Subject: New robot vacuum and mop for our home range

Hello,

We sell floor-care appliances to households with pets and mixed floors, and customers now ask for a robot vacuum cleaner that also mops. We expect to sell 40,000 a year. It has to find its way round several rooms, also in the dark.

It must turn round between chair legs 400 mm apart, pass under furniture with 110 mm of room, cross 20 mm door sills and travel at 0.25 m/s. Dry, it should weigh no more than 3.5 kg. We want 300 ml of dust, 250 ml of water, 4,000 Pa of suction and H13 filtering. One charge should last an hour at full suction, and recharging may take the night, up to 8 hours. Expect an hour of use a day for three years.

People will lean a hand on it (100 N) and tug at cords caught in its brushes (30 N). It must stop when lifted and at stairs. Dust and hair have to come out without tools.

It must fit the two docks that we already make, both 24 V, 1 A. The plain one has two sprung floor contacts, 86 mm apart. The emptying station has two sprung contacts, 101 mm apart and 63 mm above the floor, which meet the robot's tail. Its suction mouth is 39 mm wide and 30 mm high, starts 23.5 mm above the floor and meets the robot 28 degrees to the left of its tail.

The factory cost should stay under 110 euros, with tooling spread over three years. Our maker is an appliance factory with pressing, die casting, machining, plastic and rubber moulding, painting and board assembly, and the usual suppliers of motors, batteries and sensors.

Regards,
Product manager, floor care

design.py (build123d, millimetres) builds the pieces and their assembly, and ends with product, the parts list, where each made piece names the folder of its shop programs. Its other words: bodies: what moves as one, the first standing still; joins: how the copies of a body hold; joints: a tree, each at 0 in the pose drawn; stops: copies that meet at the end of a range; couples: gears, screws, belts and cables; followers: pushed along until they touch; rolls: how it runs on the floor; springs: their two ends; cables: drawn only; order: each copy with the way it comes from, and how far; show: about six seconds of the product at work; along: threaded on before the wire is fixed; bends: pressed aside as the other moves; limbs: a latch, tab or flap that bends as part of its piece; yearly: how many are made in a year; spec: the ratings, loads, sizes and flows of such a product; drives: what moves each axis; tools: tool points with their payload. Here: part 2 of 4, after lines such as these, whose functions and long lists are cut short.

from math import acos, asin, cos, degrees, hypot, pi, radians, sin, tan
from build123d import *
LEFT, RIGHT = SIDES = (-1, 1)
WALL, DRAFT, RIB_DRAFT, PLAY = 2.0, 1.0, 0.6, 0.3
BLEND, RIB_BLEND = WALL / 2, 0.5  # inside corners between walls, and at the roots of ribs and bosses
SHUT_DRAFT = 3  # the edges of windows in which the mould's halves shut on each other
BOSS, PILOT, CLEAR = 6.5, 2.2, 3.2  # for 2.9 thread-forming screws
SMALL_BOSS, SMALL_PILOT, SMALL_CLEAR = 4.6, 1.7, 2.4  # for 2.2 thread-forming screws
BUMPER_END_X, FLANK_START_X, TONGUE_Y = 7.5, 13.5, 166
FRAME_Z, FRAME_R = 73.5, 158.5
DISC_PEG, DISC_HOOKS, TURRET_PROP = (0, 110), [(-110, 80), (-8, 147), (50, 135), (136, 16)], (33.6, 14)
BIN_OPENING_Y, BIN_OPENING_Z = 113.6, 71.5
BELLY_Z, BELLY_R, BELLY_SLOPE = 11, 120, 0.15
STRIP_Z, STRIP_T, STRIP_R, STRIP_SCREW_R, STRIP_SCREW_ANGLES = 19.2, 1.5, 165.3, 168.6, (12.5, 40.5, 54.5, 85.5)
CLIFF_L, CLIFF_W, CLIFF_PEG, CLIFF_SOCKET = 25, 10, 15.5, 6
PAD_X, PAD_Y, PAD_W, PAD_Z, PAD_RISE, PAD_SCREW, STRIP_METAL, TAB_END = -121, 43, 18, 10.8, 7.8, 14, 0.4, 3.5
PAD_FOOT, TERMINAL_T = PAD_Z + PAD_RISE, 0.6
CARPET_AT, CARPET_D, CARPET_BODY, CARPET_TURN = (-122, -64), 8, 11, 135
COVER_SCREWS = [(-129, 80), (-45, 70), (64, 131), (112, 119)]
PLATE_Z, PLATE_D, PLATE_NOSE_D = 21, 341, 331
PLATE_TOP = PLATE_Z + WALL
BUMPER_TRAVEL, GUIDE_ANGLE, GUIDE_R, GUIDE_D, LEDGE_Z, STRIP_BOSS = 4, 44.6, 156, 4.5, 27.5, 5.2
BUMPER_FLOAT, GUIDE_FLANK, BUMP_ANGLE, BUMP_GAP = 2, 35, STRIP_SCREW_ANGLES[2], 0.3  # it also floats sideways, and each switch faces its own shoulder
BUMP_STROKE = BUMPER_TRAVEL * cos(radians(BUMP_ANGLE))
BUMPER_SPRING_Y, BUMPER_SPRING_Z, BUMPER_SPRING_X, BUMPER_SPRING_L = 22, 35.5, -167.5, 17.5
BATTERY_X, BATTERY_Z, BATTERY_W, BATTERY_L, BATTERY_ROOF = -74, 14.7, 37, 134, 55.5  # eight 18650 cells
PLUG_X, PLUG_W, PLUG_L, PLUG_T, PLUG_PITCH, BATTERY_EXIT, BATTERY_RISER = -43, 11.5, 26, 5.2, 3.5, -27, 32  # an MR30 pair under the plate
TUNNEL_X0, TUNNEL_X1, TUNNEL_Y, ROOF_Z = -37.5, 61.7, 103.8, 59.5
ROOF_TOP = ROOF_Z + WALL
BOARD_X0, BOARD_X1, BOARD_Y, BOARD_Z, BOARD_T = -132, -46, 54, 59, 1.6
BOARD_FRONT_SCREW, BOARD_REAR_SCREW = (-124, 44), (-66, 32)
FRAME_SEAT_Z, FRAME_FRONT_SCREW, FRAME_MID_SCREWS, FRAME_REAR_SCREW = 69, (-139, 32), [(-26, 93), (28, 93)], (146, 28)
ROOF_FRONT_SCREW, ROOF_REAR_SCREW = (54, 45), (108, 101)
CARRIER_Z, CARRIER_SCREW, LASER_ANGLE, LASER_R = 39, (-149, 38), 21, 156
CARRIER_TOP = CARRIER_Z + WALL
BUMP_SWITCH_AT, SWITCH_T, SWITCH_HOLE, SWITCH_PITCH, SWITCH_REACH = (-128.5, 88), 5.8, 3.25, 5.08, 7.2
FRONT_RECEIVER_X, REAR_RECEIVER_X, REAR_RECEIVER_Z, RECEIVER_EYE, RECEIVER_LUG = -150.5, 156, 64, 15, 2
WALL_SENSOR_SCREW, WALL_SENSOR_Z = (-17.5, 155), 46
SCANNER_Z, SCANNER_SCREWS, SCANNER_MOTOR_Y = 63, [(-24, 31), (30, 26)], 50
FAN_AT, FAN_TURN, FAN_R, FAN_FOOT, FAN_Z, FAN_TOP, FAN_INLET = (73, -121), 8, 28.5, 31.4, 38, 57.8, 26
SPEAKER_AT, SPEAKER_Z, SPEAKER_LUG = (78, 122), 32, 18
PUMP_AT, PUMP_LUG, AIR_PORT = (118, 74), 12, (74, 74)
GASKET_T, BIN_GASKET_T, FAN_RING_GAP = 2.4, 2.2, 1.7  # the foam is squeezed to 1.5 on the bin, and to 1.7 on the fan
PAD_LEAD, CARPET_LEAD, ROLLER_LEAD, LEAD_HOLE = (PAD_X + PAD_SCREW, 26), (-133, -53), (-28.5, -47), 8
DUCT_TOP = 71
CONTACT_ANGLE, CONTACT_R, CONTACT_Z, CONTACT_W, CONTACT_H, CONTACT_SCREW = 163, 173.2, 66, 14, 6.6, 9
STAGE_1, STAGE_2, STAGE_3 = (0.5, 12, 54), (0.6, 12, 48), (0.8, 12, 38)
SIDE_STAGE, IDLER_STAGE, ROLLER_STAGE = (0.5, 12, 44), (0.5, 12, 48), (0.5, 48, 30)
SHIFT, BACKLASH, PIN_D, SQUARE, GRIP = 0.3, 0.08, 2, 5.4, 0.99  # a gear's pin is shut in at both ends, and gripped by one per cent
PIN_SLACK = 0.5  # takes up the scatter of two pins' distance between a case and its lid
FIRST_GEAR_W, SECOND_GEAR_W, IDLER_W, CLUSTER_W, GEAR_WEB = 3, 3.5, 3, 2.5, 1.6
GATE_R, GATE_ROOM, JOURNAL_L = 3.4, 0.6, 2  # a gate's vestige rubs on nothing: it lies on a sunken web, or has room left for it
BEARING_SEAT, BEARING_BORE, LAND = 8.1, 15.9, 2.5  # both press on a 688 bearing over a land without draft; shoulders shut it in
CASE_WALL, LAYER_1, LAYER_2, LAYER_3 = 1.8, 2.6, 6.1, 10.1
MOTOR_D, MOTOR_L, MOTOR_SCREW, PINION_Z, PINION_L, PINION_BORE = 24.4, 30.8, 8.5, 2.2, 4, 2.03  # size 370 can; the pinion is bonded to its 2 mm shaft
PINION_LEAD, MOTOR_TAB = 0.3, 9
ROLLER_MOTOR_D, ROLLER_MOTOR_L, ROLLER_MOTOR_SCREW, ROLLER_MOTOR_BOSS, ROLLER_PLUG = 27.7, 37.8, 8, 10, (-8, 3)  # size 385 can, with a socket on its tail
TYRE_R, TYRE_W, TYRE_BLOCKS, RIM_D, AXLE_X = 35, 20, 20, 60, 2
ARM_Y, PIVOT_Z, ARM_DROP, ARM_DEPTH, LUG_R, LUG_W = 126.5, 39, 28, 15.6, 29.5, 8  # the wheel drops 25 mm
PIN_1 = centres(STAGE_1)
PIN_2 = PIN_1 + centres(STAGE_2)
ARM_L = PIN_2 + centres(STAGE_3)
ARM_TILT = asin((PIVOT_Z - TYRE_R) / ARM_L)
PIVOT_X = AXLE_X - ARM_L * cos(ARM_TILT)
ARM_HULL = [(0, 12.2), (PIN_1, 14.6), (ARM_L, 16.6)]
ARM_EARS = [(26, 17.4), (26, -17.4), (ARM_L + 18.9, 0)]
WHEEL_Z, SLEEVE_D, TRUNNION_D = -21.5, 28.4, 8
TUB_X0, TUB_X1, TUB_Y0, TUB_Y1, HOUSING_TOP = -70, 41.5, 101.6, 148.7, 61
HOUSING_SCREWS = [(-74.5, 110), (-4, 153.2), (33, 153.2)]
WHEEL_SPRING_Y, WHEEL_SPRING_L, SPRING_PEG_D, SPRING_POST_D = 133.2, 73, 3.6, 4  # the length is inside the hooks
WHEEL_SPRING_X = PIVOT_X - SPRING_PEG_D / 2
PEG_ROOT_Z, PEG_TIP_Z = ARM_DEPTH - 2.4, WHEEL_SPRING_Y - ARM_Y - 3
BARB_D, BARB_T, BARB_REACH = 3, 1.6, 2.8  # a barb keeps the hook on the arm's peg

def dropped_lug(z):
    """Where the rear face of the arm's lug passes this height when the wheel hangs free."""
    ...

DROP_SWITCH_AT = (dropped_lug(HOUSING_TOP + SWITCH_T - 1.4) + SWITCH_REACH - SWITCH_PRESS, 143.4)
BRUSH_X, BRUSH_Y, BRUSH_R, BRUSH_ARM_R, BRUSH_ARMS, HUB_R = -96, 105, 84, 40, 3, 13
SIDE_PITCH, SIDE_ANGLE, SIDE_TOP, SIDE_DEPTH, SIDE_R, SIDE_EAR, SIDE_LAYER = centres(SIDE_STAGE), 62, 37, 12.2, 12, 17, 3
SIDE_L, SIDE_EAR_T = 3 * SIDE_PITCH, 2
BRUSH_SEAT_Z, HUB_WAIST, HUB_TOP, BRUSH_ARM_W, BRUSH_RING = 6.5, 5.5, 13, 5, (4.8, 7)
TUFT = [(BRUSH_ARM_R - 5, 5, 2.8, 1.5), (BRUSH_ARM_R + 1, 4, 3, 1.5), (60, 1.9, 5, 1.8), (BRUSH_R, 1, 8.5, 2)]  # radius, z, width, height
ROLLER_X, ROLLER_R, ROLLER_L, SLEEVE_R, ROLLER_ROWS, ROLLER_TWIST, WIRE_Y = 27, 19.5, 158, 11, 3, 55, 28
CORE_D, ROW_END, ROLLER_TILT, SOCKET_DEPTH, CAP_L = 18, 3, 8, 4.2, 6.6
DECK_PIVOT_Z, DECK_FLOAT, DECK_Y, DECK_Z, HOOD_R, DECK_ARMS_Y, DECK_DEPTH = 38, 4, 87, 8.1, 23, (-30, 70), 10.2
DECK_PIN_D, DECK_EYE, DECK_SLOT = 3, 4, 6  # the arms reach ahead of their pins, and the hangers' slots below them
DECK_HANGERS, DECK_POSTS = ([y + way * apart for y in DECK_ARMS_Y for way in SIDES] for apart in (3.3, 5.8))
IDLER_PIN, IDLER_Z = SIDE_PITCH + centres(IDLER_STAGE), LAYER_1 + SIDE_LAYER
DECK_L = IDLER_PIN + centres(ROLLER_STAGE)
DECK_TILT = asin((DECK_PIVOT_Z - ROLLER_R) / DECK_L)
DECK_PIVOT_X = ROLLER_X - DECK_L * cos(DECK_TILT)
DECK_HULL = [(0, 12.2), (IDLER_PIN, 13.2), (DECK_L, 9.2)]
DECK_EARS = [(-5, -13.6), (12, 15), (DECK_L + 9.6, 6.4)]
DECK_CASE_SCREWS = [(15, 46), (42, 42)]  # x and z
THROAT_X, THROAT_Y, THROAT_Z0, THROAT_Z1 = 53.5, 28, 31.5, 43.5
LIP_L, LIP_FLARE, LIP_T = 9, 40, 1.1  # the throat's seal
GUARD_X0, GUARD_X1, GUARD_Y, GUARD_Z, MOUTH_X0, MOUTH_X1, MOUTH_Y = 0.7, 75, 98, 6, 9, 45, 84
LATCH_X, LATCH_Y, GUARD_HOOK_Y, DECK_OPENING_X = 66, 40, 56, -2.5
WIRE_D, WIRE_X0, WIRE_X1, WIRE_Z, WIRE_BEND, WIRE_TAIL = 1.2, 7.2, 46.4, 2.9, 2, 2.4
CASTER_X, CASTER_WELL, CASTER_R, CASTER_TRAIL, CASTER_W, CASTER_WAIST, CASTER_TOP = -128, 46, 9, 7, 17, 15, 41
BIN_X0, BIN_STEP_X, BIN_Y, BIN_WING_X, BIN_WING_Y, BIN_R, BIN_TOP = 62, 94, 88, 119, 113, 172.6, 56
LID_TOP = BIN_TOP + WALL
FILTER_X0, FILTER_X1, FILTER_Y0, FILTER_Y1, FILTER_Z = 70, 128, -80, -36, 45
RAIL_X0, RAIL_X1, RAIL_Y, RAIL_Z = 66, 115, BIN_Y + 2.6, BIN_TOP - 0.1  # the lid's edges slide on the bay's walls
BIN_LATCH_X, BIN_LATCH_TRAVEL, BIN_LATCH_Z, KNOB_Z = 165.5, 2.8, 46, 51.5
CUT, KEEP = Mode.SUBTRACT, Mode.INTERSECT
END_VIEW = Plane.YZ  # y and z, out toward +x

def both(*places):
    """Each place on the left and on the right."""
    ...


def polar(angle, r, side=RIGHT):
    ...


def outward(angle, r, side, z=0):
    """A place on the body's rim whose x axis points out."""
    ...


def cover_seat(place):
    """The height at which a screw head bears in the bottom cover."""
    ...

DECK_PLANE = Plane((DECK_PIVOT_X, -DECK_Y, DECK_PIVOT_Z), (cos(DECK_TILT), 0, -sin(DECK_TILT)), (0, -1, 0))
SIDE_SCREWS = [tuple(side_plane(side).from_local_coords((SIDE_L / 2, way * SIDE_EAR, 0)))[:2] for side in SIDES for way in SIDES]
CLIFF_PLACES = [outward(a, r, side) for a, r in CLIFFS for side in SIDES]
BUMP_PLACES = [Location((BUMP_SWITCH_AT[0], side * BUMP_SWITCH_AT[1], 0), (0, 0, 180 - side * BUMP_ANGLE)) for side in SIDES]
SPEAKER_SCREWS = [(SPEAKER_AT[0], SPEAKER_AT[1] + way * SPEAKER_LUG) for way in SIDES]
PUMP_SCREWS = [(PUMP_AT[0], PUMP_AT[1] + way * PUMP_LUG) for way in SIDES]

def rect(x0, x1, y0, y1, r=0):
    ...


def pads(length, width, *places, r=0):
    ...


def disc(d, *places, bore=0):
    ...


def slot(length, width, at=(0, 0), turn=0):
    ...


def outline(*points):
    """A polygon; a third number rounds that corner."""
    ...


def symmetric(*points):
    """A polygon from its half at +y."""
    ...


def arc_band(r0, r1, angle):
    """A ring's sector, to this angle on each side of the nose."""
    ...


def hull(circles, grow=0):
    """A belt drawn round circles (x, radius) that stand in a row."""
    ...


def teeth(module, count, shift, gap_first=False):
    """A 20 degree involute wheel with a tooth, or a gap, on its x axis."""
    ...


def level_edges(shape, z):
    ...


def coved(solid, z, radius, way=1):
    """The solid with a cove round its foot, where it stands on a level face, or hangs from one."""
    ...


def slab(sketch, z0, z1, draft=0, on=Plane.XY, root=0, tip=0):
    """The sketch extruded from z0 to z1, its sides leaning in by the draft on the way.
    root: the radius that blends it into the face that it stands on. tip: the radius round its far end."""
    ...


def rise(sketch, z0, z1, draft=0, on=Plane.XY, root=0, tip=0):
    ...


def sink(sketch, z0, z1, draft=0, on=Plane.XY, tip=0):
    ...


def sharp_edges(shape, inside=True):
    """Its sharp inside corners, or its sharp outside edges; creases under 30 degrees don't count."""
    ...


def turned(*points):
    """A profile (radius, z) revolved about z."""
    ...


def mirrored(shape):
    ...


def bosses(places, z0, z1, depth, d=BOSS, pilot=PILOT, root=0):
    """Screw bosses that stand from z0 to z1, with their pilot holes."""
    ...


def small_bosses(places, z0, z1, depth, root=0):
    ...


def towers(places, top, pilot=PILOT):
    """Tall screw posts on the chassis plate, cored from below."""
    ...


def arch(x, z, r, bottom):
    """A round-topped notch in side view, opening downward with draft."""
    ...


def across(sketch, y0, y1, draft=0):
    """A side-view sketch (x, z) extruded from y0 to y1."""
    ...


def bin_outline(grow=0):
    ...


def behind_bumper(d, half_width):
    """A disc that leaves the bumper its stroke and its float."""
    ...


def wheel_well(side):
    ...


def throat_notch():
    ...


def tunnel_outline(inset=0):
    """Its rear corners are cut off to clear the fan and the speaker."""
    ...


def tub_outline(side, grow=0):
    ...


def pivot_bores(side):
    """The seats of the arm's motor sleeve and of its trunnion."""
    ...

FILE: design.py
def make_chassis():
    with BuildPart() as p:
        plate, over_blends = behind_bumper(PLATE_NOSE_D, PLATE_NOSE_D / 2) + (disc(PLATE_D) & rect(FLANK_START_X + 5, 180, -180, 180)), PLATE_TOP + 1.5 * BLEND
        rise(plate, PLATE_Z, PLATE_TOP)
        # the tunnel over the deck, and the bin's bay: it is open below, and its side walls are the rails, with lead-ins
        rise(tunnel_outline(), PLATE_TOP, ROOF_Z, RIB_DRAFT, root=BLEND)
        add(slab(bin_outline(3), PLATE_TOP, ROOF_Z, RIB_DRAFT, root=BLEND) & slab(rect(TUNNEL_X1 - 1, 200, -130, 130) & disc(339), PLATE_TOP, ROOF_Z, RIB_DRAFT))
        sink(bin_outline(0.9), ROOF_Z, PLATE_Z, RIB_DRAFT)
        rail = outline((RAIL_X0 - 2, ROOF_Z), (RAIL_X0 - 2, RAIL_Z), (RAIL_X1, RAIL_Z), (RAIL_X1 + 5, RAIL_Z - 2.5), (RAIL_X1 + 5, ROOF_Z))
        add([across(rail, side * (BIN_Y - 1), side * (RAIL_Y + 1.2)) for side in SIDES], mode=CUT)
        # tubs for the wheels, the tunnel's inside, the battery's bay
        for side in SIDES:
            rise(tub_outline(side), PLATE_TOP, PIVOT_Z, RIB_DRAFT, root=BLEND)
            sink(tub_outline(side, -2.1), PIVOT_Z, PLATE_TOP, RIB_DRAFT, tip=BLEND)
            add(pivot_bores(side), mode=CUT)
        sink(tunnel_outline(WALL), PLATE_Z, ROOF_Z - WALL, RIB_DRAFT, tip=BLEND)
        add(throat_notch(), mode=CUT)
        for side in SIDES:
            sink(wheel_well(side) & rect(-60, 60, side * 104.2, side * 146.4), PLATE_Z, over_blends)
        bay = lambda grow: pads(BATTERY_W + grow, BATTERY_L + grow, (BATTERY_X, 0), r=grow / 2 + BLEND)
        rise(bay(6), PLATE_TOP, BATTERY_ROOF, RIB_DRAFT, root=BLEND, tip=WALL)
        rise(bay(6), PLATE_Z, BELLY_Z + WALL + 0.3, RIB_DRAFT, root=BLEND)
        sink(bay(2.2), BELLY_Z + WALL, BATTERY_ROOF - WALL, RIB_DRAFT, tip=BLEND)
        # ribs tie the battery's bay to the tunnel
        ties = pads(16.6, 1.8, *both((-45, 20), (-45, 50)))
        rise(ties, PLATE_TOP, 45, RIB_DRAFT)
        fillet([e for e in sharp_edges(p.part) if ties.distance_to((e.center().X, e.center().Y, 0)) < 0.1 and e.length > 2 * WALL], RIB_BLEND)
        # the battery's plug lies between two ribs, where a hand reaches it under the bottom cover
        rise(pads(1.6, 14, *[(PLUG_X + way * (PLUG_W / 2 + 0.95), 0) for way in SIDES]), PLATE_Z, PLATE_Z - PLUG_T)
        sink(pads(6, PLUG_W + 2, (BATTERY_X + BATTERY_W / 2 + 2, BATTERY_EXIT)), BELLY_Z + WALL, PLATE_Z, DRAFT)
        sink(pads(PLUG_W - 1.5, PLUG_W + 2.5, (PLUG_X, BATTERY_RISER - 1), r=1), PLATE_Z, over_blends)  # the socket's half passes it edgeways
        # the deck's upper stops, and its hangers: their slots keep the pins when a pull on the roller bows the bottom cover
        rise(pads(26, 2.4, *[(DECK_PIVOT_X + 8, y) for y in DECK_HANGERS]), ROOF_Z - WALL, DECK_PIVOT_Z - DECK_SLOT, RIB_DRAFT, root=RIB_BLEND)
        add([across(arch(DECK_PIVOT_X, DECK_PIVOT_Z, 1.6, DECK_PIVOT_Z - DECK_SLOT - 1), y - 8, y + 8) for y in DECK_ARMS_Y], mode=CUT)
        swing = radians(DECK_FLOAT)
        rise(pads(16, 2, *both((ROLLER_X, 55))), ROOF_Z - WALL, DECK_PIVOT_Z - DECK_L * sin(DECK_TILT - swing) + HOOD_R, RIB_DRAFT, root=RIB_BLEND)
        # the bumper's stops, which its screw bosses meet at the nose and on each shoulder; V windows in which the springs centre its pins; spring seats
        x, y = polar(STRIP_SCREW_ANGLES[0], STRIP_SCREW_R)
        rise(pads(8, 7, *both((x + STRIP_BOSS / 2 + BUMPER_TRAVEL + 4, y - 0.8))), PLATE_Z, PLATE_TOP)
        rise(pads(4, 11, *[outward(BUMP_ANGLE, STRIP_SCREW_R - STRIP_BOSS / 2 - BUMP_STROKE - 2, side) for side in SIDES]), PLATE_Z, PLATE_TOP)
        flank, half = radians(GUIDE_FLANK), GUIDE_D / 2 + BUMPER_FLOAT + PLAY
        apex = -GUIDE_D / 2 / cos(flank)
        window = symmetric((apex, 0, 1), (apex + half * tan(flank), half, 1), (BUMPER_TRAVEL + GUIDE_D / 2 + 0.6, half, 1))
        for place in both(polar(GUIDE_ANGLE, GUIDE_R)):
            sink(Pos(place) * window, PLATE_Z, PLATE_TOP)
        seat = BUMPER_SPRING_X + BUMPER_SPRING_L
        rise(pads(10, 11.4, *both((seat - 3, BUMPER_SPRING_Y))), PLATE_TOP, CARRIER_Z, RIB_DRAFT, root=RIB_BLEND)
        sink(pads(12, 7.6, *both((seat - 5.95, BUMPER_SPRING_Y)), r=BLEND), CARRIER_Z, PLATE_TOP, RIB_DRAFT, tip=RIB_BLEND)
        rise(pads(7, 2, *both((seat - 3, BUMPER_SPRING_Y))), PLATE_TOP, BUMPER_SPRING_Z - 3.1, RIB_DRAFT, root=RIB_BLEND)
        # walls behind the bumper; ribs that back the charging pads, and seats for their feet; a ring for the carpet sensor
        rim = disc(PLATE_NOSE_D - 0.4, (BUMPER_TRAVEL, 0), bore=PLATE_NOSE_D - 5.2)
        add(slab(rim & pads(47, 80, *both((-96.5, 136))), PLATE_TOP, ROOF_Z - 3, RIB_DRAFT, root=BLEND) & slab(plate, PLATE_Z, ROOF_Z))
        rise(pads(1.8, 12, *both((PAD_X - 7.5, PAD_Y), (PAD_X + 3, PAD_Y))), PLATE_Z, PAD_Z + STRIP_METAL + 0.05, RIB_DRAFT, root=RIB_BLEND)
        feet = both((PAD_X + PAD_SCREW, PAD_Y))
        rise(disc(7, *feet), PLATE_Z, PAD_FOOT + STRIP_METAL)
        rise(pads(6, 1.2, *[(x, y + way * (PAD_W / 2 + 0.8)) for x, y in feet for way in SIDES]), PLATE_Z, PAD_FOOT + 0.1)
        rise(disc(SMALL_BOSS, *feet), PLATE_TOP, PAD_FOOT + 8.5, RIB_DRAFT, root=RIB_BLEND)
        sink(disc(SMALL_PILOT, *feet), PAD_FOOT, PAD_FOOT + 7)
        rise(disc(CARPET_BODY + 2.7, CARPET_AT, bore=CARPET_BODY + PLAY), PLATE_Z, PLATE_Z - 1.3)
        # the caster's bush with its ribs, the fan's cradle
        rise(disc(10.4, (CASTER_X, 0)), PLATE_TOP, CASTER_TOP, RIB_DRAFT, root=BLEND)
        sink(disc(6.4, (CASTER_X, 0)), PLATE_Z, CASTER_TOP, RIB_DRAFT)
        rise(rect(CASTER_X + 4.5, BATTERY_X - BATTERY_W / 2 - 2, -0.8, 0.8) + pads(1.6, 24, *both((CASTER_X, 16.5))), PLATE_TOP, PLATE_TOP + 7, RIB_DRAFT, root=RIB_BLEND)
        rise(disc(44.6, FAN_AT, bore=40.4), PLATE_TOP, FAN_FOOT + 2.5, RIB_DRAFT, root=BLEND)
        rise(disc(36, FAN_AT, bore=32), PLATE_TOP, FAN_FOOT - FAN_RING_GAP, RIB_DRAFT, root=BLEND)
        sink(Location((*FAN_AT, 0), (0, 0, 153)) * rect(19, 24, -3, 3), FAN_Z, FAN_FOOT - 2, DRAFT)
        # posts and bosses
        towers(both(BOARD_FRONT_SCREW), BOARD_Z, SMALL_PILOT)
        towers(both(FRAME_FRONT_SCREW), FRAME_SEAT_Z)
        towers(both(ROOF_REAR_SCREW), ROOF_Z)
        towers(both(WALL_SENSOR_SCREW), WALL_SENSOR_Z - 1, SMALL_PILOT)
        small_bosses(both(BOARD_REAR_SCREW), BATTERY_ROOF, BOARD_Z, 5.5, RIB_BLEND)
        rise(disc(3, (BATTERY_X - 17, 0)), BATTERY_ROOF, BOARD_Z, DRAFT)
        bosses(both(*FRAME_MID_SCREWS), ROOF_Z, FRAME_SEAT_Z, 9.5, root=RIB_BLEND)
        rise(disc(3.6, *both(*[(way * TURRET_PROP[0], TURRET_PROP[1]) for way in SIDES])), ROOF_Z, FRAME_Z - 0.1, RIB_DRAFT, root=RIB_BLEND)  # they carry a hand on the turret
        rise(disc(BOSS, *both(*SCANNER_SCREWS)), ROOF_Z - WALL, SCANNER_Z - 9.6, RIB_DRAFT, root=RIB_BLEND)
        bosses(both(*SCANNER_SCREWS), ROOF_Z, SCANNER_Z, 8.2, root=RIB_BLEND)
        rise(disc(BOSS, *both(ROOF_FRONT_SCREW)), ROOF_Z - WALL, ROOF_Z - 9.6, RIB_DRAFT, root=RIB_BLEND)
        sink(disc(PILOT, *both(ROOF_FRONT_SCREW)), ROOF_Z, ROOF_Z - 8.2)
        bosses(both(*HOUSING_SCREWS), PLATE_TOP, PIVOT_Z, 15, root=RIB_BLEND)
        bosses(both(CARRIER_SCREW), PLATE_TOP, CARRIER_Z, 15, root=RIB_BLEND)
        small_bosses(SPEAKER_SCREWS, PLATE_TOP, SPEAKER_Z, 8, RIB_BLEND)
        rise(disc(BOSS, *SIDE_SCREWS), PLATE_Z, PLATE_Z - 3.7, RIB_DRAFT, root=RIB_BLEND)
        sink(disc(PILOT, *SIDE_SCREWS), PLATE_TOP, PLATE_Z - 4)
        for place in both(*COVER_SCREWS):
            foot = cover_seat(place) + 1.6
            if foot < PLATE_Z:
                rise(disc(BOSS, place), PLATE_Z, foot, RIB_DRAFT, root=RIB_BLEND)
            if foot + 9 > PLATE_TOP + 1.5:
                rise(disc(BOSS, place), PLATE_TOP, foot + 10, RIB_DRAFT)
            sink(disc(PILOT, place), foot, foot + 8.7)
        rise(disc(1.8, *[place * Pos(0, way * CLIFF_PEG) for place in CLIFF_PLACES for way in SIDES]), PLATE_Z, PLATE_Z - 1.3)
        # ways for the brush shafts, the cliff sensors' sockets, and the looms with their plugs and terminals
        sink(disc(12.6, *both((BRUSH_X, BRUSH_Y))) + pads(5.6, 8.4, *CLIFF_PLACES, r=0.5) + disc(LEAD_HOLE, CARPET_LEAD, *both(PAD_LEAD)), PLATE_Z, over_blends)
        sink(disc(LEAD_HOLE, ROLLER_LEAD), ROOF_Z - WALL, ROOF_Z)
    return p.part


def duct_outline(grow=0):
    x, y = FAN_AT
    return outline((FILTER_X0 - 4 - grow, FILTER_Y1 + 3 + grow, 5 + grow), (FILTER_X1 + 3 + grow, FILTER_Y1 + 3 + grow, 5 + grow), (FILTER_X1 + 3 + grow, FILTER_Y0 - 3 - grow, 5 + grow),
                   (x + 22 + grow, FILTER_Y0 - 3 - grow, 8 - grow), (x + 22 + grow, y - 17 - grow, 17 + grow), (x - 17 - grow, y - 17 - grow, 15 + grow), (x - 17 - grow, FILTER_Y0 - 10, 20 + grow))


def receiver_eyes():
    return slab(disc(4.6, *[(side * RECEIVER_EYE, REAR_RECEIVER_Z + 3.2) for side in SIDES]), 169.3, 180, on=END_VIEW)


def contact_slots():
    cutter = slab(pads(CONTACT_W + 2, 1.2, (-polar(CONTACT_ANGLE, CONTACT_R - 1)[1], CONTACT_Z + 0.4)), 159.5, 180, on=END_VIEW) - slab(disc(2 * (BIN_R - 3)), 50, 80)
    return [cutter, mirrored(cutter)]


def make_bay_roof():
    """It closes the bin's bay, is the floor of the fan's duct, and carries the dark rear band."""
    with BuildPart() as p:
        plan = symmetric((50, 106, 3), (120, 106), (126, BIN_WING_Y), (190, BIN_WING_Y)) & disc(2 * BIN_R - 1)
        rise(plan + duct_outline(3), ROOF_Z, ROOF_TOP)
        band = turned((BIN_R - WALL, LID_TOP + 0.5), (BIN_R + 0.1, LID_TOP + 0.5), (BIN_R - 0.1, BIN_OPENING_Z - PLAY), (BIN_R - WALL + 0.2, BIN_OPENING_Z - PLAY))
        add(band & slab(outline((-BIN_WING_Y - 0.3, 50), (BIN_WING_Y + 0.3, 50), (BIN_WING_Y, BIN_OPENING_Z - PLAY, 3), (-BIN_WING_Y, BIN_OPENING_Z - PLAY, 3)), 120, 180, on=END_VIEW))
        cove = turned((BIN_R - 2 * WALL, ROOF_Z), (BIN_R - WALL / 2, ROOF_Z), (BIN_R - WALL / 2, ROOF_TOP + WALL), (BIN_R - WALL + 0.1, ROOF_TOP + WALL),
                      (BIN_R - WALL, ROOF_TOP, BLEND), (BIN_R - 2 * WALL, ROOF_TOP))
        add(cove & slab(plan, ROOF_Z, DUCT_TOP))
        for side in SIDES:
            add(outward(CONTACT_ANGLE, CONTACT_R, side) * slab(rect(-1.6, 0, -9.5, 9.5), LID_TOP + 0.5, CONTACT_Z + 2.5, RIB_DRAFT))
            runner = outline((RAIL_X0, ROOF_Z), (RAIL_X0, LID_TOP + 0.2), (RAIL_X1 - 2, LID_TOP + 0.2), (RAIL_X1 + 4, ROOF_Z))  # it holds the bin down on its rail
            add(across(runner, side * (RAIL_Y - 2.6), side * (RAIL_Y - 1)))
        rise(duct_outline(1.8) - duct_outline(), ROOF_TOP, DUCT_TOP, DRAFT, root=BLEND)
        bosses(both(FRAME_REAR_SCREW), ROOF_TOP, FRAME_SEAT_Z, 8.3, root=RIB_BLEND)
        small_bosses(both(polar(CONTACT_ANGLE, CONTACT_R - CONTACT_SCREW)), ROOF_TOP, CONTACT_Z, CONTACT_Z - ROOF_Z, RIB_BLEND)
        small_bosses([(REAR_RECEIVER_X, 0)], ROOF_TOP, REAR_RECEIVER_Z, 5)
        rise(pads(7, 1.6, *both((REAR_RECEIVER_X + 7.5, 14))), ROOF_TOP, REAR_RECEIVER_Z)
        small_bosses(PUMP_SCREWS, ROOF_TOP, ROOF_TOP + 4.5, 5.5, RIB_BLEND)
        sink(rect(FILTER_X0 + 1, FILTER_X1 - 1, FILTER_Y0 + 1, FILTER_Y1 - 1, 3) + disc(FAN_INLET, FAN_AT) + disc(4, AIR_PORT)
             + disc(CLEAR, *both(ROOF_FRONT_SCREW, ROOF_REAR_SCREW)) + pads(4.6, 11, (BIN_LATCH_X, 0)), ROOF_Z, ROOF_TOP)
        add([receiver_eyes(), *contact_slots()], mode=CUT)
        sink(rect(BIN_R - 4, 180, -7.5, 7.5), LID_TOP, ROOF_Z)
    return p.part


def make_duct_lid():
    with BuildPart() as p:
        rise(duct_outline(1.8), DUCT_TOP, DUCT_TOP + 1.6)
        rise(duct_outline(-0.1) - duct_outline(-1.3), DUCT_TOP, DUCT_TOP - 1.2)
    return p.part


def make_sensor_carrier():
    with BuildPart() as p:
        rise(arc_band(148, 161, 36) + pads(9, 15, *[place * Pos(0.5, 0) for place in BUMP_PLACES], r=1.5) + disc(8, (FRONT_RECEIVER_X, 0)), CARRIER_Z, CARRIER_TOP)
        rise(pads(1.4, 12, *[outward(LASER_ANGLE, LASER_R + 4.4, side) for side in SIDES]), CARRIER_Z, CARRIER_Z - 2.5, 2 * DRAFT)
        holes = [Pos(FRONT_RECEIVER_X, 0), *[place * Pos(0, way * SWITCH_HOLE) for place in BUMP_PLACES for way in SIDES]]
        rise(disc(SMALL_BOSS, *holes), CARRIER_Z, CARRIER_Z - 5.8, DRAFT)
        sink(disc(SMALL_PILOT + 0.1, *holes), CARRIER_TOP, CARRIER_Z - 6, RIB_DRAFT)
        sink(disc(CLEAR, *both(CARRIER_SCREW)) + disc(SMALL_CLEAR, *[outward(LASER_ANGLE, LASER_R - 2, side) * Pos(0, way * 5) for side in SIDES for way in SIDES]), CARRIER_Z, CARRIER_TOP)
    return p.part


def make_charging_pad():
    """x runs toward the screw; the face lies on z = 0."""
    t, edge = STRIP_METAL, PAD_W / 2
    with BuildPart() as p:
        add(across(outline((-edge, 0), (edge, 0, 2 * t), (edge, PAD_RISE, t), (PAD_SCREW + TAB_END, PAD_RISE), (PAD_SCREW + TAB_END, PAD_RISE + t),
                           (edge - t, PAD_RISE + t, 2 * t), (edge - t, t, t), (-edge, t)), -edge, edge))
        sink(disc(SMALL_CLEAR, (PAD_SCREW, 0)), 0, 10)
    return p.part


def make_rear_contact():
    """x runs out through the rear band; the foot lies on z = 0."""
    t = STRIP_METAL
    with BuildPart() as p:
        add(across(outline((-CONTACT_SCREW - TAB_END, 0), (0, 0, t), (0, -CONTACT_H), (t, -CONTACT_H), (t, t, 2 * t), (-CONTACT_SCREW - TAB_END, t)), -CONTACT_W / 2, CONTACT_W / 2))
        sink(disc(SMALL_CLEAR, (-CONTACT_SCREW, 0)), 0, 1)
    return p.part


def make_main_board():
    with BuildPart() as p:
        rise(rect(BOARD_X0, BOARD_X1, -BOARD_Y, BOARD_Y, 3), 0, BOARD_T)
        sink(disc(2.5, *both(BOARD_FRONT_SCREW, BOARD_REAR_SCREW)), 0, BOARD_T)
    return p.part


def sheet(sketch, thickness):
    """A die-cut piece of sheet."""
    with BuildPart() as p:
        rise(sketch, 0, thickness)
    return p.part


def filter_outline(grow=0):
    return rect(FILTER_X0 - grow, FILTER_X1 + grow, FILTER_Y0 - grow, FILTER_Y1 + grow, 2 + grow)


def make_fan_ring():
    return sheet(disc(38, bore=FAN_INLET + 2), GASKET_T)


def make_filter_gasket():
    """It lies over the filter's rim and the frame round it."""
    return sheet(filter_outline(3) - rect(FILTER_X0 + 1, FILTER_X1 - 1, FILTER_Y0 + 1, FILTER_Y1 - 1, 3), BIN_GASKET_T)


def make_air_gasket():
    return sheet(disc(16, bore=5), BIN_GASKET_T)


def make_battery_pad():
    return sheet(pads(16, 100, r=2), 2)


def make_muffler():
    """A pad on the wall that the fan's jet strikes before it turns to the vents."""
    return sheet(rect(-7, 7, PLATE_TOP + 4, ROOF_Z - 2.5, 2), 5)


# Gear drives

def gear_case(circles, depth, ears, pins, widest=0, seat=None, blend=RIB_BLEND):
    """A tray with the motor's seat at the origin. pins: the place of each gear's pin, the top of its boss, and the pin's foot."""
    rise(hull(circles, CASE_WALL), widest, depth - widest, RIB_DRAFT)
    if ears:
        rise(disc(SMALL_BOSS + 0.4, *ears), 0, depth, RIB_DRAFT)
    sink(hull(circles), depth, WALL, RIB_DRAFT, tip=blend)
    if ears:
        sink(disc(SMALL_PILOT + 0.1, *ears), depth, depth - 6, DRAFT)
    for x, top, foot in pins:
        rise(disc(4.4, (x, 0)), WALL, top, RIB_DRAFT)
        sink(disc(GRIP * PIN_D, (x, 0)), top, foot)
    sink(seat or disc(6.5) + disc(CLEAR, *both((0, MOTOR_SCREW))), 0, WALL)


def gear_lid(circles, depth, ears, pins, slack=0):
    """Its lid, with a lip that laps into the tray. pins: place, the foot of the boss, and the pin's end.
    With slack, the first pin locates the lid, and the second only keeps it from turning, in a slot so much longer than it is wide."""
    rise(hull(circles, CASE_WALL) + (disc(SMALL_BOSS + 0.4, *ears) if ears else None), depth, depth + CASE_WALL)
    rise(hull(circles, -0.1) - hull(circles, -1.1), depth, depth - 0.4)
    if ears:
        sink(disc(SMALL_CLEAR, *ears), depth, depth + CASE_WALL)
    for k, (x, foot, end) in enumerate(pins):
        rise(disc(4.4, (x, 0)), depth, foot, RIB_DRAFT)
        sink(slot(PIN_D + slack, PIN_D, (x, 0)) if k and slack else disc(GRIP * PIN_D, (x, 0)), foot, end)


def bearing_boss(x, root=0):
    """The seat of a 688 bearing (8 x 16 x 5) in a gear case's floor."""
    rise(disc(19.6, (x, 0)), 0, -5.5, RIB_DRAFT, root=root)
    sink(disc(BEARING_BORE, (x, 0)), -4, LAND - 4)
    sink(disc(BEARING_BORE, (x, 0)), LAND - 4, WALL, -2 * DRAFT)
    sink(disc(13, (x, 0)), -4, -5.5)
    add(Pos(x, 0, 0) * turned((0, 1.3), (7.9, 1.3), (8.5, WALL), (0, WALL)), mode=CUT)


def cluster(wheel, pinion, width, length):
    """A wheel and the next stage's pinion in one piece, running on a steel pin."""
    with BuildPart() as p:
        rise(teeth(wheel[0], wheel[2], -SHIFT, True), 0, width)
        if pinion:
            rise(teeth(pinion[0], pinion[1], SHIFT), width, length)
        sink(disc(wheel[0] * (wheel[2] - 3) - 3, bore=4.6), 0, width - GEAR_WEB)
        sink(disc(PIN_D + 0.15), 0, length)
    return p.part


def make_first_gear():
    return cluster(STAGE_1, STAGE_2, FIRST_GEAR_W, 7.2)


def make_second_gear():
    return cluster(STAGE_2, STAGE_3, SECOND_GEAR_W, 9)

def make_idler_gear():
    return cluster(IDLER_STAGE, None, IDLER_W, IDLER_W)


def make_cluster_gear():
    return cluster(SIDE_STAGE, SIDE_STAGE, CLUSTER_W, 6)


def output_shaft(top):
    """From a gear's face down through the 688 bearing to the driving square."""
    rise(disc(10), top, 1, RIB_DRAFT)
    rise(disc(BEARING_SEAT), 1, 1 - LAND)
    rise(disc(BEARING_SEAT), 1 - LAND, -4.2, DRAFT)
    rise(pads(SQUARE, SQUARE), -4.2, -12, RIB_DRAFT)
    chamfer(edges().group_by(Axis.Z)[0], 0.4)
    sink(disc(PILOT + 0.1), -12, -2.5, RIB_DRAFT)


def make_axle_gear():
    with BuildPart() as p:
        rise(teeth(STAGE_3[0], STAGE_3[2], -SHIFT, True), LAYER_3, ARM_DEPTH - 0.6)
        sink(disc(25, bore=10), ARM_DEPTH - 0.6, LAYER_3 + 2.2)
        rise(disc(8), ARM_DEPTH - 0.6, ARM_DEPTH + JOURNAL_L)
        output_shaft(LAYER_3)
        sink(disc(4.6), ARM_DEPTH + JOURNAL_L, -1, RIB_DRAFT)
    return p.part


def make_roller_gear():
    with BuildPart() as p:
        rise(teeth(ROLLER_STAGE[0], ROLLER_STAGE[2], SHIFT), IDLER_Z, DECK_DEPTH - 0.6)
        rise(disc(8), DECK_DEPTH - 0.6, DECK_DEPTH + JOURNAL_L)  # its second journal runs in the lid
        chamfer(p.edges().group_by(Axis.Z)[-1], 0.3)
        output_shaft(IDLER_Z)
        sink(disc(4.2), DECK_DEPTH + JOURNAL_L, -1, RIB_DRAFT)
    return p.part


def make_brush_gear():
    foot, seat = LAYER_1 + 2 * SIDE_LAYER + 0.1, SIDE_TOP - BRUSH_SEAT_Z
    with BuildPart() as p:
        rise(teeth(SIDE_STAGE[0], SIDE_STAGE[2], -SHIFT, True), foot, SIDE_DEPTH - 0.6)
        rise(disc(11), SIDE_DEPTH - 0.6, SIDE_DEPTH - 0.1)
        rise(disc(8), SIDE_DEPTH - 0.1, seat - 6.2, RIB_DRAFT)
        rise(pads(SQUARE, SQUARE), seat - 6.2, seat, RIB_DRAFT)
        chamfer(p.edges().group_by(Axis.Z)[-1], 0.4)
        sink(disc(PIN_D + 0.15), foot, foot + 4.6)  # blind, so that the pin cannot creep out
        sink(disc(PILOT + 0.1), seat, foot + 6, RIB_DRAFT)
    return p.part


def make_pinion():
    with BuildPart() as p:
        rise(teeth(STAGE_1[0], STAGE_1[1], SHIFT), 0, PINION_L)
        sink(disc(PINION_BORE), 0, PINION_L)
        sink(disc(PINION_BORE + 2 * PINION_LEAD), 0, PINION_LEAD, 45)
    return p.part


def make_arm_case():
    with BuildPart() as p:
        gear_case(ARM_HULL, ARM_DEPTH, ARM_EARS, [(PIN_1, LAYER_1 - 0.1, 1), (PIN_2, LAYER_2 - 0.1, 2.4)], blend=0.7)  # the motor's screws bear beside the blend
        fillet([e for e in sharp_edges(p.part) if e.bounding_box().size.Z > ARM_DEPTH - 1], BLEND)  # where the ears join the wall
        bearing_boss(ARM_L, BLEND)
        sleeve = disc(SLEEVE_D + 0.5), 0, TUB_Y0 - ARM_Y - 0.5, RIB_DRAFT
        rise(*sleeve)
        add(slab(*sleeve, root=BLEND) & slab(hull(ARM_HULL, CASE_WALL), 0, -2 * BLEND, DRAFT))
        with Locations(*[Rot(0, 0, way * 108) for way in SIDES]):  # their ends stop the arm inboard
            rise(rect(13, 16, -1, 1), 0, TUB_Y0 + 2.5 - ARM_Y, RIB_DRAFT)
        sink(disc(MOTOR_D + 0.8), TUB_Y0 - ARM_Y - 0.5, 0, RIB_DRAFT, tip=CASE_WALL / 2)
    return p.part


def make_left_arm_lid():
    top = ARM_DEPTH + CASE_WALL
    upright = Rot(0, 0, degrees(ARM_TILT))
    with BuildPart() as p:
        gear_lid(ARM_HULL, ARM_DEPTH, ARM_EARS, [(PIN_1, LAYER_1 + 7.3, 15.2), (PIN_2, LAYER_2 + 9.1, 16.45)])
        rise(upright * rect(-LUG_W / 2, LUG_W / 2, 10, LUG_R + 3.5), ARM_DEPTH, top)
        rise(upright * rect(-LUG_W / 2, LUG_W / 2, 15.2, LUG_R + 3.5), ARM_DEPTH, PEG_ROOT_Z)
        rise(upright * disc(SPRING_PEG_D, (0, LUG_R)), PEG_ROOT_Z, PEG_TIP_Z, RIB_DRAFT)
        rise(upright * disc(BARB_D, (BARB_D / 2 - BARB_REACH, LUG_R)), PEG_TIP_Z + BARB_T, PEG_TIP_Z, RIB_DRAFT)
        rise(disc(12), top, top + 2.4)  # it stops the arm outboard
        rise(upright * rect(-LUG_W / 2, LUG_W / 2, 4, 17), top, top + CASE_WALL, RIB_DRAFT)  # doubles the lug's root, which carries a hand over the wheel
        rise(disc(TRUNNION_D), top + 2.4, TUB_Y1 - ARM_Y + 0.1)
        sink(disc(4.4), ARM_DEPTH, top + 3.2, DRAFT)
        rise(disc(12.4, (ARM_L, 0)), top, top + 1.9)
        sink(disc(8.2, (ARM_L, 0)), ARM_DEPTH, ARM_DEPTH + JOURNAL_L + GATE_ROOM)
    return p.part


def make_right_arm_lid():
    return mirrored(make_left_arm_lid())


def make_wheel():
    """In the arm's frame: z runs outboard along the axle."""
    with BuildPart() as p:
        rise(disc(RIM_D), WHEEL_Z, WHEEL_Z + TYRE_W, RIB_DRAFT)
        sink(disc(RIM_D - 4.2), WHEEL_Z + TYRE_W, WHEEL_Z + WALL, RIB_DRAFT)
        rise(disc(10.6), WHEEL_Z + WALL, -4.2, RIB_DRAFT)
        with PolarLocations(0, 6):
            rise(rect(4.6, RIM_D / 2 - 1.5, -0.75, 0.75), WHEEL_Z + WALL, -9, RIB_DRAFT)
        fillet(sharp_edges(p.part), BLEND)
        sink(pads(SQUARE + 0.1, SQUARE + 0.1), -4.2, -12, RIB_DRAFT)
        sink(disc(6.8), WHEEL_Z, -14, DRAFT)
        sink(disc(CLEAR), -14, -12)
    return p.part


def make_tyre():
    """Two rows of blocks, the one half a pitch on from the other."""
    middle, step = WHEEL_Z + TYRE_W / 2, 360 / TYRE_BLOCKS
    with BuildPart() as p:
        for way in SIDES:
            corners = []
            for k in range(TYRE_BLOCKS):
                a = (k + (way > 0) / 2) * step
                corners += [polar(a + f * step, r) for f, r in [(-0.32, TYRE_R - 2.6), (-0.22, TYRE_R), (0.22, TYRE_R), (0.32, TYRE_R - 2.6)]]
            rise(outline(*corners), middle, middle + way * TYRE_W / 2, RIB_DRAFT)
        sink(disc(RIM_D), WHEEL_Z, WHEEL_Z + TYRE_W, RIB_DRAFT)
    return p.part


def housing_notches():
    """Where the right housing stands over the tunnel's side, and the seats of the arm."""
    reach = slab(tub_outline(RIGHT, 0.9), PIVOT_Z - 1, HOUSING_TOP, SHUT_DRAFT)
    return [slab(rect(TUNNEL_X0 - 3, TUB_X1 + 3, TUB_Y0 - 2, TUNNEL_Y + 1.3), PIVOT_Z - 1, ROOF_Z + 0.2, SHUT_DRAFT), *[bore & reach for bore in pivot_bores(RIGHT)]]


def make_right_housing():
    post = WHEEL_SPRING_X + WHEEL_SPRING_L - SPRING_POST_D / 2 + 0.1  # the hook bears on its far side, where the draft has thinned it
    hump = lambda inset: across(disc(2 * (TYRE_R + 3.2 - inset), (AXLE_X, TYRE_R)), 95, 135) & slab(rect(-40, 45, TUB_Y0 + inset, ARM_Y + 2.6 - inset), PIVOT_Z, 80, RIB_DRAFT)
    x, y = DROP_SWITCH_AT
    with BuildPart() as p:
        rise(tub_outline(RIGHT), PIVOT_Z, HOUSING_TOP, RIB_DRAFT)
        add(hump(0))
        fillet(sharp_edges(p.part), BLEND)
        for ex, ey in HOUSING_SCREWS:
            rise(slot(13, 8, (ex + 2, ey)) if ex < TUB_X0 else slot(13, 8, (ex, ey - 2), 90), PIVOT_Z, PIVOT_Z + WALL)
        sink(tub_outline(RIGHT, -2.1), PIVOT_Z, HOUSING_TOP - WALL, RIB_DRAFT, tip=BLEND)
        room = hump(2.1).solid()
        add([room.fillet(BLEND, sharp_edges(room, inside=False) - level_edges(room, PIVOT_Z)), *housing_notches()], mode=CUT)
        sink(rect(PIVOT_X - LUG_W / 2 - 0.05, dropped_lug(HOUSING_TOP), WHEEL_SPRING_Y - 4, ARM_Y + ARM_DEPTH + CASE_WALL + 0.8), HOUSING_TOP - WALL, HOUSING_TOP)
        sink(disc(CLEAR, *HOUSING_SCREWS), PIVOT_Z, PIVOT_Z + WALL)
        # the spring's post ends just under the top frame, so that the hook stays on; the drop switch's pegs
        rise(disc(SPRING_POST_D, (post, WHEEL_SPRING_Y)), HOUSING_TOP, FRAME_Z - 0.5, RIB_DRAFT, root=BLEND)
        rise(rect(post, post + 9, WHEEL_SPRING_Y - 0.9, WHEEL_SPRING_Y + 0.9), HOUSING_TOP, PIVOT_Z + LUG_R - 1, RIB_DRAFT, root=RIB_BLEND)
        rise(disc(SMALL_CLEAR - 0.1, *[(x, y + way * SWITCH_HOLE) for way in SIDES]), HOUSING_TOP, HOUSING_TOP + SWITCH_T - 0.8, RIB_DRAFT)
    return p.part


def make_left_housing():
    return mirrored(make_right_housing())


def side_hull():
    return [(0, SIDE_R), (SIDE_L, SIDE_R)]


def side_ears():
    return slot(2 * SIDE_EAR + 7.4, 7.4, (SIDE_L / 2, 0), 90)


def make_side_case():
    with BuildPart() as p:
        rise(side_ears(), SIDE_DEPTH - SIDE_EAR_T, SIDE_DEPTH)
        gear_case(side_hull(), SIDE_DEPTH, [], [(SIDE_PITCH * (k + 1), LAYER_1 + k * SIDE_LAYER - 0.1 + 0.1 * (k > 1), 1) for k in range(3)], SIDE_DEPTH)
        sink(disc(CLEAR, *both((SIDE_L / 2, SIDE_EAR))), 0, SIDE_DEPTH)
    return p.part


def make_side_lid():
    with BuildPart() as p:
        rise(side_ears(), SIDE_DEPTH, SIDE_DEPTH + CASE_WALL)
        gear_lid(side_hull(), SIDE_DEPTH, [], [(SIDE_PITCH * (k + 1), LAYER_1 + k * SIDE_LAYER + 6.1, 13.05) for k in range(2)], PIN_SLACK)
        rise(disc(12, (SIDE_L, 0)), SIDE_DEPTH + CASE_WALL, SIDE_DEPTH + 8, RIB_DRAFT)
        sink(disc(8.25, (SIDE_L, 0)), SIDE_DEPTH, SIDE_DEPTH + 8, RIB_DRAFT)
        sink(disc(CLEAR, *both((SIDE_L / 2, SIDE_EAR))), SIDE_DEPTH, SIDE_DEPTH + CASE_WALL)
    return p.part


def make_tuft():
    """A bundle of nylon bristles; x runs out from the brush's axis."""
    with BuildPart() as p:
        for x, z, width, height in TUFT:
            with BuildSketch(Plane.YZ.offset(x)):
                with Locations((0, z)):
                    Rectangle(width, height)
        loft(ruled=True)
    return p.part


def brush_arms(*underside):
    """A ring and three arms, with this line (radius, z) as their underside as far as the hub's rim."""
    inner, outer = BRUSH_RING
    with BuildSketch(Plane.XZ) as profile:
        with BuildLine():
            Polyline((HUB_R + 0.4, 7), (11, 4.9), (outer, 3), (inner, 3), *underside)
            ThreePointArc(underside[-1], (24, 4.5), (BRUSH_ARM_R, 2.4))
            Line((BRUSH_ARM_R, 2.4), (BRUSH_ARM_R, 5.9))
            ThreePointArc((BRUSH_ARM_R, 5.9), (24, 7.5), (HUB_R + 0.4, 7))
        make_face()
    plan = disc(2 * outer - 0.4) + [Rot(0, 0, k * 360 / BRUSH_ARMS) * rect(0, BRUSH_ARM_R + 1, -BRUSH_ARM_W / 2, BRUSH_ARM_W / 2) for k in range(BRUSH_ARMS)]
    return Solid.revolve(profile.sketch.face(), 360, Axis.Z) & slab(plan, -1, 10)


def hub_grooves():
    return brush_arms((BRUSH_RING[0], 0), (HUB_R + 2, 0))


def make_brush_hub():
    """It takes the square and the screw; the soft arms are moulded into its grooves."""
    with BuildPart() as p:
        add(turned((0, 2), (7, 2), (11.4, 3.6), (HUB_R, HUB_WAIST), (HUB_R - 0.2, HUB_TOP), (HUB_R - 1.8, HUB_TOP),
                   (HUB_R - 2, 7.2, BLEND), (7, 4.6, BLEND), (5.2, 4.6, BLEND), (5, BRUSH_SEAT_Z + 6), (0, BRUSH_SEAT_Z + 6)))
        add(hub_grooves(), mode=CUT)
        sink(pads(SQUARE + 0.1, SQUARE + 0.1), BRUSH_SEAT_Z + 6, BRUSH_SEAT_Z, RIB_DRAFT)
        sink(pads(6.2, 6.2, r=1), 2, BRUSH_SEAT_Z - 1.8)
        sink(disc(CLEAR), 2, BRUSH_SEAT_Z)
    return p.part


def make_side_brush():
    with BuildPart() as p:
        add(brush_arms((BRUSH_RING[0], 2), (7, 2), (11.4, 3.6)))
        with PolarLocations(0, BRUSH_ARMS):
            add(make_tuft(), mode=CUT)
    return p.part


# The roller deck

def hood(r, half_length):
    """The arch over the roller, with drafted ends."""
    return (across(arch(ROLLER_X, ROLLER_R, r, DECK_Z), -100, 100) & slab(rect(-5, 60, -half_length, half_length), DECK_Z, 50, RIB_DRAFT)).solid()


def deck_notches():
    """For the drive case's boss on the left, the roller's journal on the right."""
    return [across(arch(ROLLER_X, ROLLER_R, 10, DECK_Z - 1), -DECK_Y - 1, -DECK_Y + 4), across(arch(ROLLER_X, ROLLER_R, 5.5, DECK_Z - 1), DECK_Y - 4, DECK_Y + 1)]


def deck_arm_underside():
    """It ends in a heel, which lies flat against the edge of the bottom cover's opening when the deck hangs."""
    swing = radians(DECK_FLOAT)
    heel = lambda z: (DECK_PIVOT_X + (DECK_OPENING_X - DECK_PIVOT_X) / cos(swing) + (DECK_PIVOT_Z - z) * tan(swing), z)
    return [(DECK_PIVOT_X - DECK_EYE, DECK_PIVOT_Z - 3), heel(ROLLER_R), heel(DECK_Z)]


def throat_window():
    return slab(rect(-THROAT_Y, THROAT_Y, THROAT_Z0, THROAT_Z1, 4), THROAT_X - 3, THROAT_X + 12.5, on=END_VIEW)


def make_deck():
    top = DECK_PIVOT_Z + 3
    with BuildPart() as p:
        add(hood(HOOD_R, DECK_Y))
        rise(rect(ROLLER_X + 5, THROAT_X + 0.3, -THROAT_Y - 5, THROAT_Y + 5, WALL), DECK_Z, THROAT_Z1 + 5, RIB_DRAFT)
        fillet(sharp_edges(p.part), BLEND)
        foot = coved(p.part.solid(), DECK_Z + WALL, BLEND)
        rise(pads(24.6, 11.4, (ROLLER_X, DECK_Y + 4.2)), DECK_Z, ROLLER_R + 12.1, RIB_DRAFT)
        for y in DECK_ARMS_Y:
            add(across(outline(*deck_arm_underside(), (ROLLER_X - 7, DECK_Z), (ROLLER_X - 7, top), (DECK_PIVOT_X - DECK_EYE + 0.1, top)), y - 3, y + 3)
                & slab(rect(-40, 30, y - 2.15, y + 2.15), DECK_Z, 45, RIB_DRAFT))
        fillet(sharp_edges(p.part), BLEND)
        flange = rect(ROLLER_X + 21.5, GUARD_X1 - 1, -DECK_Y, GUARD_Y - 2, 1)
        rise(flange + rect(2.4, 5, -DECK_Y, DECK_Y), DECK_Z, DECK_Z + WALL)
        add(foot & slab(flange, DECK_Z, DECK_Z + 2 * WALL))
        for y in DECK_ARMS_Y:
            add(across(disc(DECK_PIN_D, (DECK_PIVOT_X, DECK_PIVOT_Z)), y - 3, y + 3), mode=CUT)
        for x, z in DECK_CASE_SCREWS:
            add(slab(rect(x - 2.3, x + 2.3, -DECK_Y - 1, -DECK_Y + 8), 33, z + 2.4, RIB_DRAFT) & slab(rect(0, 60, -DECK_Y, 0), 30, 60))
            add(across(disc(SMALL_PILOT, (x, z)), -DECK_Y - 1, -DECK_Y + 6), mode=CUT)
        room = hood(HOOD_R - WALL, DECK_Y - WALL)
        add(room.fillet(BLEND, sharp_edges(room, inside=False) - level_edges(room, DECK_Z)), mode=CUT)
        sink(rect(ROLLER_X + 7, THROAT_X - 1.7, -THROAT_Y - 3, THROAT_Y + 3, 1.5 * BLEND), DECK_Z, THROAT_Z1 + 3, RIB_DRAFT, tip=BLEND)
        sink(pads(20.7, 7.9, (ROLLER_X, DECK_Y + 3.75), r=0.8), DECK_Z, ROLLER_R + 10.1, RIB_DRAFT, tip=RIB_BLEND)  # the pocket for the roller's cap, and its lead-in
        sink(pads(22.1, 9.3, (ROLLER_X, DECK_Y + 3.75)), DECK_Z, DECK_Z + 1.5, 30)
        add([*deck_notches(), throat_window()], mode=CUT)
        sink(pads(3.6, 37, *both((LATCH_X + 0.7, LATCH_Y + 14))), DECK_Z, DECK_Z + WALL)  # the guard's latches; the rear edge limits their bend
    return p.part


def make_throat_seal():
    """A soft funnel whose lip slides on the bin as the deck floats, and is drawn onto it by the suction; z runs aft."""
    bore = lambda inset: rect(inset - THROAT_Y, THROAT_Y - inset, THROAT_Z0 + inset, THROAT_Z1 - inset, 4 - inset)
    with BuildPart() as p:
        for inset, feature in ((0.05, rise), (0.05 + LIP_T, sink)):
            feature(bore(inset), PLAY - WALL, PLAY)
            feature(bore(inset), PLAY, LIP_L, -LIP_FLARE)
    return p.part


def deck_case_holes():
    return [tuple(DECK_PLANE.to_local_coords(Vector(x, -DECK_Y, z)))[:2] for x, z in DECK_CASE_SCREWS]


def make_roller_case():
    holes = deck_case_holes()
    with BuildPart() as p:
        rise(outline((20, 5), (holes[0][0] - 4, holes[0][1] + 3, 3), (holes[1][0] + 3.5, holes[1][1] + 4, 3), (DECK_L + 3, 5)), 0, WALL)
        gear_case(DECK_HULL, DECK_DEPTH, DECK_EARS, [(SIDE_PITCH, LAYER_1 - 0.1, 1), (IDLER_PIN, IDLER_Z - 0.1, 1)],
                  seat=disc(ROLLER_MOTOR_BOSS + 0.1) + disc(2.7, *both((0, ROLLER_MOTOR_SCREW))))
        bearing_boss(DECK_L)
        sink(disc(SMALL_CLEAR, *holes), 0, WALL)
    return p.part


def make_roller_lid():
    with BuildPart() as p:
        gear_lid(DECK_HULL, DECK_DEPTH, DECK_EARS, [(SIDE_PITCH, LAYER_1 + 6.1, 11.05), (IDLER_PIN, IDLER_Z + 3.1, 11.05)], PIN_SLACK)
        rise(disc(11, (DECK_L, 0)), DECK_DEPTH, DECK_DEPTH - 0.45)
        rise(disc(12.4, (DECK_L, 0)), DECK_DEPTH + CASE_WALL, DECK_DEPTH + CASE_WALL + 1.9)
        sink(disc(8.2, (DECK_L, 0)), DECK_DEPTH - 0.45, DECK_DEPTH + JOURNAL_L + GATE_ROOM)
    return p.part


def make_roller_core():
    """In the roller's frame: z runs along it, toward the drive."""
    with BuildPart() as p:
        rise(disc(CORE_D, bore=CORE_D - 2 * WALL), -ROLLER_L / 2, ROLLER_L / 2)
    return p.part


def roller_plug():
    """The part that the two end plugs share: z = 0 at the tube's end."""
    rise(disc(2 * SLEEVE_R + 2), 0, 1.2)
    rise(disc(CORE_D - 2 * WALL - 0.1), 0, -LAND)
    rise(disc(CORE_D - 2 * WALL - 0.1), -LAND, -9, DRAFT)


def make_drive_plug():
    """The square drives over 3 mm of the socket, whose play lets the roller tilt out once the guard is off."""
    with BuildPart() as p:
        roller_plug()
        sink(disc(10), -9, -SOCKET_DEPTH - 1.6, DRAFT)
        sink(pads(SQUARE + 1.25, SQUARE + 1.25), 1.2, -0.6, 15.5)
        sink(pads(SQUARE + 0.25, SQUARE + 0.25), -0.6, -SOCKET_DEPTH)
    return p.part


def make_idle_plug():
    seat = DECK_Y + 0.4 - ROLLER_L / 2
    with BuildPart() as p:
        roller_plug()
        rise(disc(9.6), 1.2, seat, DRAFT)
        rise(disc(BEARING_SEAT), seat, seat + LAND)
        rise(disc(BEARING_SEAT), seat + LAND, seat + 5, DRAFT)
        chamfer(p.edges().group_by(Axis.Z)[-1], 0.4)
        sink(disc(10), -9, -1, DRAFT)
        sink(disc(4.6), -1, seat + 3.4, DRAFT)
    return p.part


def make_roller_cap():
    with BuildPart() as p:
        rise(pads(20, 20, r=3), 0, CAP_L, RIB_DRAFT)
        chamfer(p.edges().group_by(Axis.Z)[-1], 0.8)
        sink(disc(BEARING_BORE), 5, 5 - LAND)
        sink(disc(BEARING_BORE), 5 - LAND, 0, -DRAFT)
        sink(disc(12), 5, 5.5)
    return p.part


def twisted(section, half_length=ROLLER_L / 2):
    """A section swept along both arms of the roller's V."""
    arm = Solid.extrude_linear_with_rotation(section.face(), (0, 0, 0), (0, 0, half_length), ROLLER_TWIST * half_length / (ROLLER_L / 2))
    return arm.fuse(arm.mirror(Plane.XY)).rotate(Axis.Z, -ROLLER_TWIST / 2)


def wire_grooves():
    """The guard's wires pass here."""
    for side in SIDES:
        sink(disc(60, bore=2 * SLEEVE_R + 3), side * WIRE_Y - 1.2, side * WIRE_Y + 1.2)


def bristle_section():
    """The bristles stand on a broad back, which the sleeve covers."""
    back = disc(CORE_D + 2, bore=CORE_D) & rect(0, 20, -3, 3)
    return back + (symmetric((CORE_D / 2, 1.4), (ROLLER_R + 1, 3)) & disc(2 * ROLLER_R - 0.2, bore=CORE_D + 1))


def make_bristle_row():
    with BuildPart() as p:
        add(twisted(bristle_section(), ROLLER_L / 2 - ROW_END))
        wire_grooves()
    return p.part


def make_roller_blade():
    """The three blades are one with a soft sleeve, moulded over the core and the backs of the bristle rows."""
    blade = symmetric((CORE_D / 2 + 0.5, 1.3), (ROLLER_R + 0.3, 0.6)) & disc(2 * ROLLER_R - 1.4)
    with BuildPart() as p:
        rise(disc(2 * SLEEVE_R, bore=CORE_D), -ROLLER_L / 2, ROLLER_L / 2)
        with PolarLocations(0, ROLLER_ROWS, start_angle=180 / ROLLER_ROWS):
            add(twisted(blade))
        wire_grooves()
        with PolarLocations(0, ROLLER_ROWS):
            add(twisted(bristle_section() + (disc(CORE_D + 1, bore=CORE_D - 1) & rect(0, 20, -3, 3)), ROLLER_L / 2 - ROW_END), mode=CUT)
    return p.part


def guard_hook_windows():
    """Under the barbs of the two latches and the two front hooks."""
    top = DECK_Z + WALL + 0.05
    return [slab(pads(1.6, 8, *both((LATCH_X - 1.7, LATCH_Y))), GUARD_Z - 1, top), slab(pads(1.4, 10, *both((2.9, GUARD_HOOK_Y))), GUARD_Z - 1, top)]


def make_guard():
    top, catch = GUARD_Z + WALL, DECK_Z + WALL + 0.05
    with BuildPart() as p:
        rise(rect(GUARD_X0, GUARD_X1, -GUARD_Y, GUARD_Y, 2), GUARD_Z, top)
        add(across(outline((GUARD_X0, GUARD_Z), (GUARD_X0, GUARD_Z + 1.1), (GUARD_X0 + 3, GUARD_Z)), -GUARD_Y, GUARD_Y), mode=CUT)
        for y in (-93.5, -88, 90):  # skids
            add(across(outline((8, GUARD_Z), (22, GUARD_Z - 2, 30), (46, GUARD_Z - 2, 30), (60, GUARD_Z)), y - 0.9, y + 0.9))
        rise(pads(6, 9, *both((68, 21), (68, 90)), r=1), GUARD_Z, GUARD_Z - 0.8)
        rise(rect(MOUTH_X1, MOUTH_X1 + 2.8, -MOUTH_Y, MOUTH_Y), GUARD_Z, GUARD_Z - 1.5)
        # the scoop up to the throat, and the post under the bearing cap
        scoop = outline((THROAT_X - 7, GUARD_Z), (THROAT_X - 1, GUARD_Z), (THROAT_X - 1, top), (THROAT_X - 2.4, top, RIB_BLEND), (THROAT_X - 2.6, THROAT_Z0 - 1),
                        (THROAT_X - 3.8, THROAT_Z0 - 1), (THROAT_X - 5.4, top, BLEND), (THROAT_X - 7, top))
        add(across(scoop, -31, 31) & slab(rect(40, 60, -THROAT_Y - 2.4, THROAT_Y + 2.4), GUARD_Z, THROAT_Z0, DRAFT))
        rise(pads(12, 2, (ROLLER_X, DECK_Y + 3.8)), top, ROLLER_R - 10.05)
        sink(rect(MOUTH_X0, MOUTH_X1, -MOUTH_Y, MOUTH_Y, 1), GUARD_Z - 2, top)
        # two latches on springy tongues, each in a finger hole
        for side in SIDES:
            sink(rect(LATCH_X - 4.5, LATCH_X + 6, side * (LATCH_Y - 6), side * (LATCH_Y + 19), 1), GUARD_Z, top)
            rise(rect(LATCH_X - 0.9, LATCH_X + 0.9, side * (LATCH_Y - 4), side * (LATCH_Y + 32)), GUARD_Z, catch + 1, RIB_DRAFT)
            add(across(outline((LATCH_X - 0.9, top), (LATCH_X + 0.9, top), (LATCH_X + 0.8, catch + 2.2), (LATCH_X - 0.3, catch + 2.2), (LATCH_X - 1.9, catch + 0.4), (LATCH_X - 1.9, catch), (LATCH_X - 0.9, catch)),
                       side * (LATCH_Y - 4), side * (LATCH_Y + 4)))
            add(across(outline((GUARD_X0, top), (2.2, top), (2.2, catch), (3.2, catch), (3.2, catch + 0.4), (1.8, catch + 2), (GUARD_X0 + 0.1, catch + 2)), side * (GUARD_HOOK_Y - 5), side * (GUARD_HOOK_Y + 5)))
        add(guard_hook_windows()[1], mode=CUT)
        sink(disc(WIRE_D + 0.05, *both((WIRE_X0, WIRE_Y), (WIRE_X1, WIRE_Y))), GUARD_Z - 2, top)
    return p.part
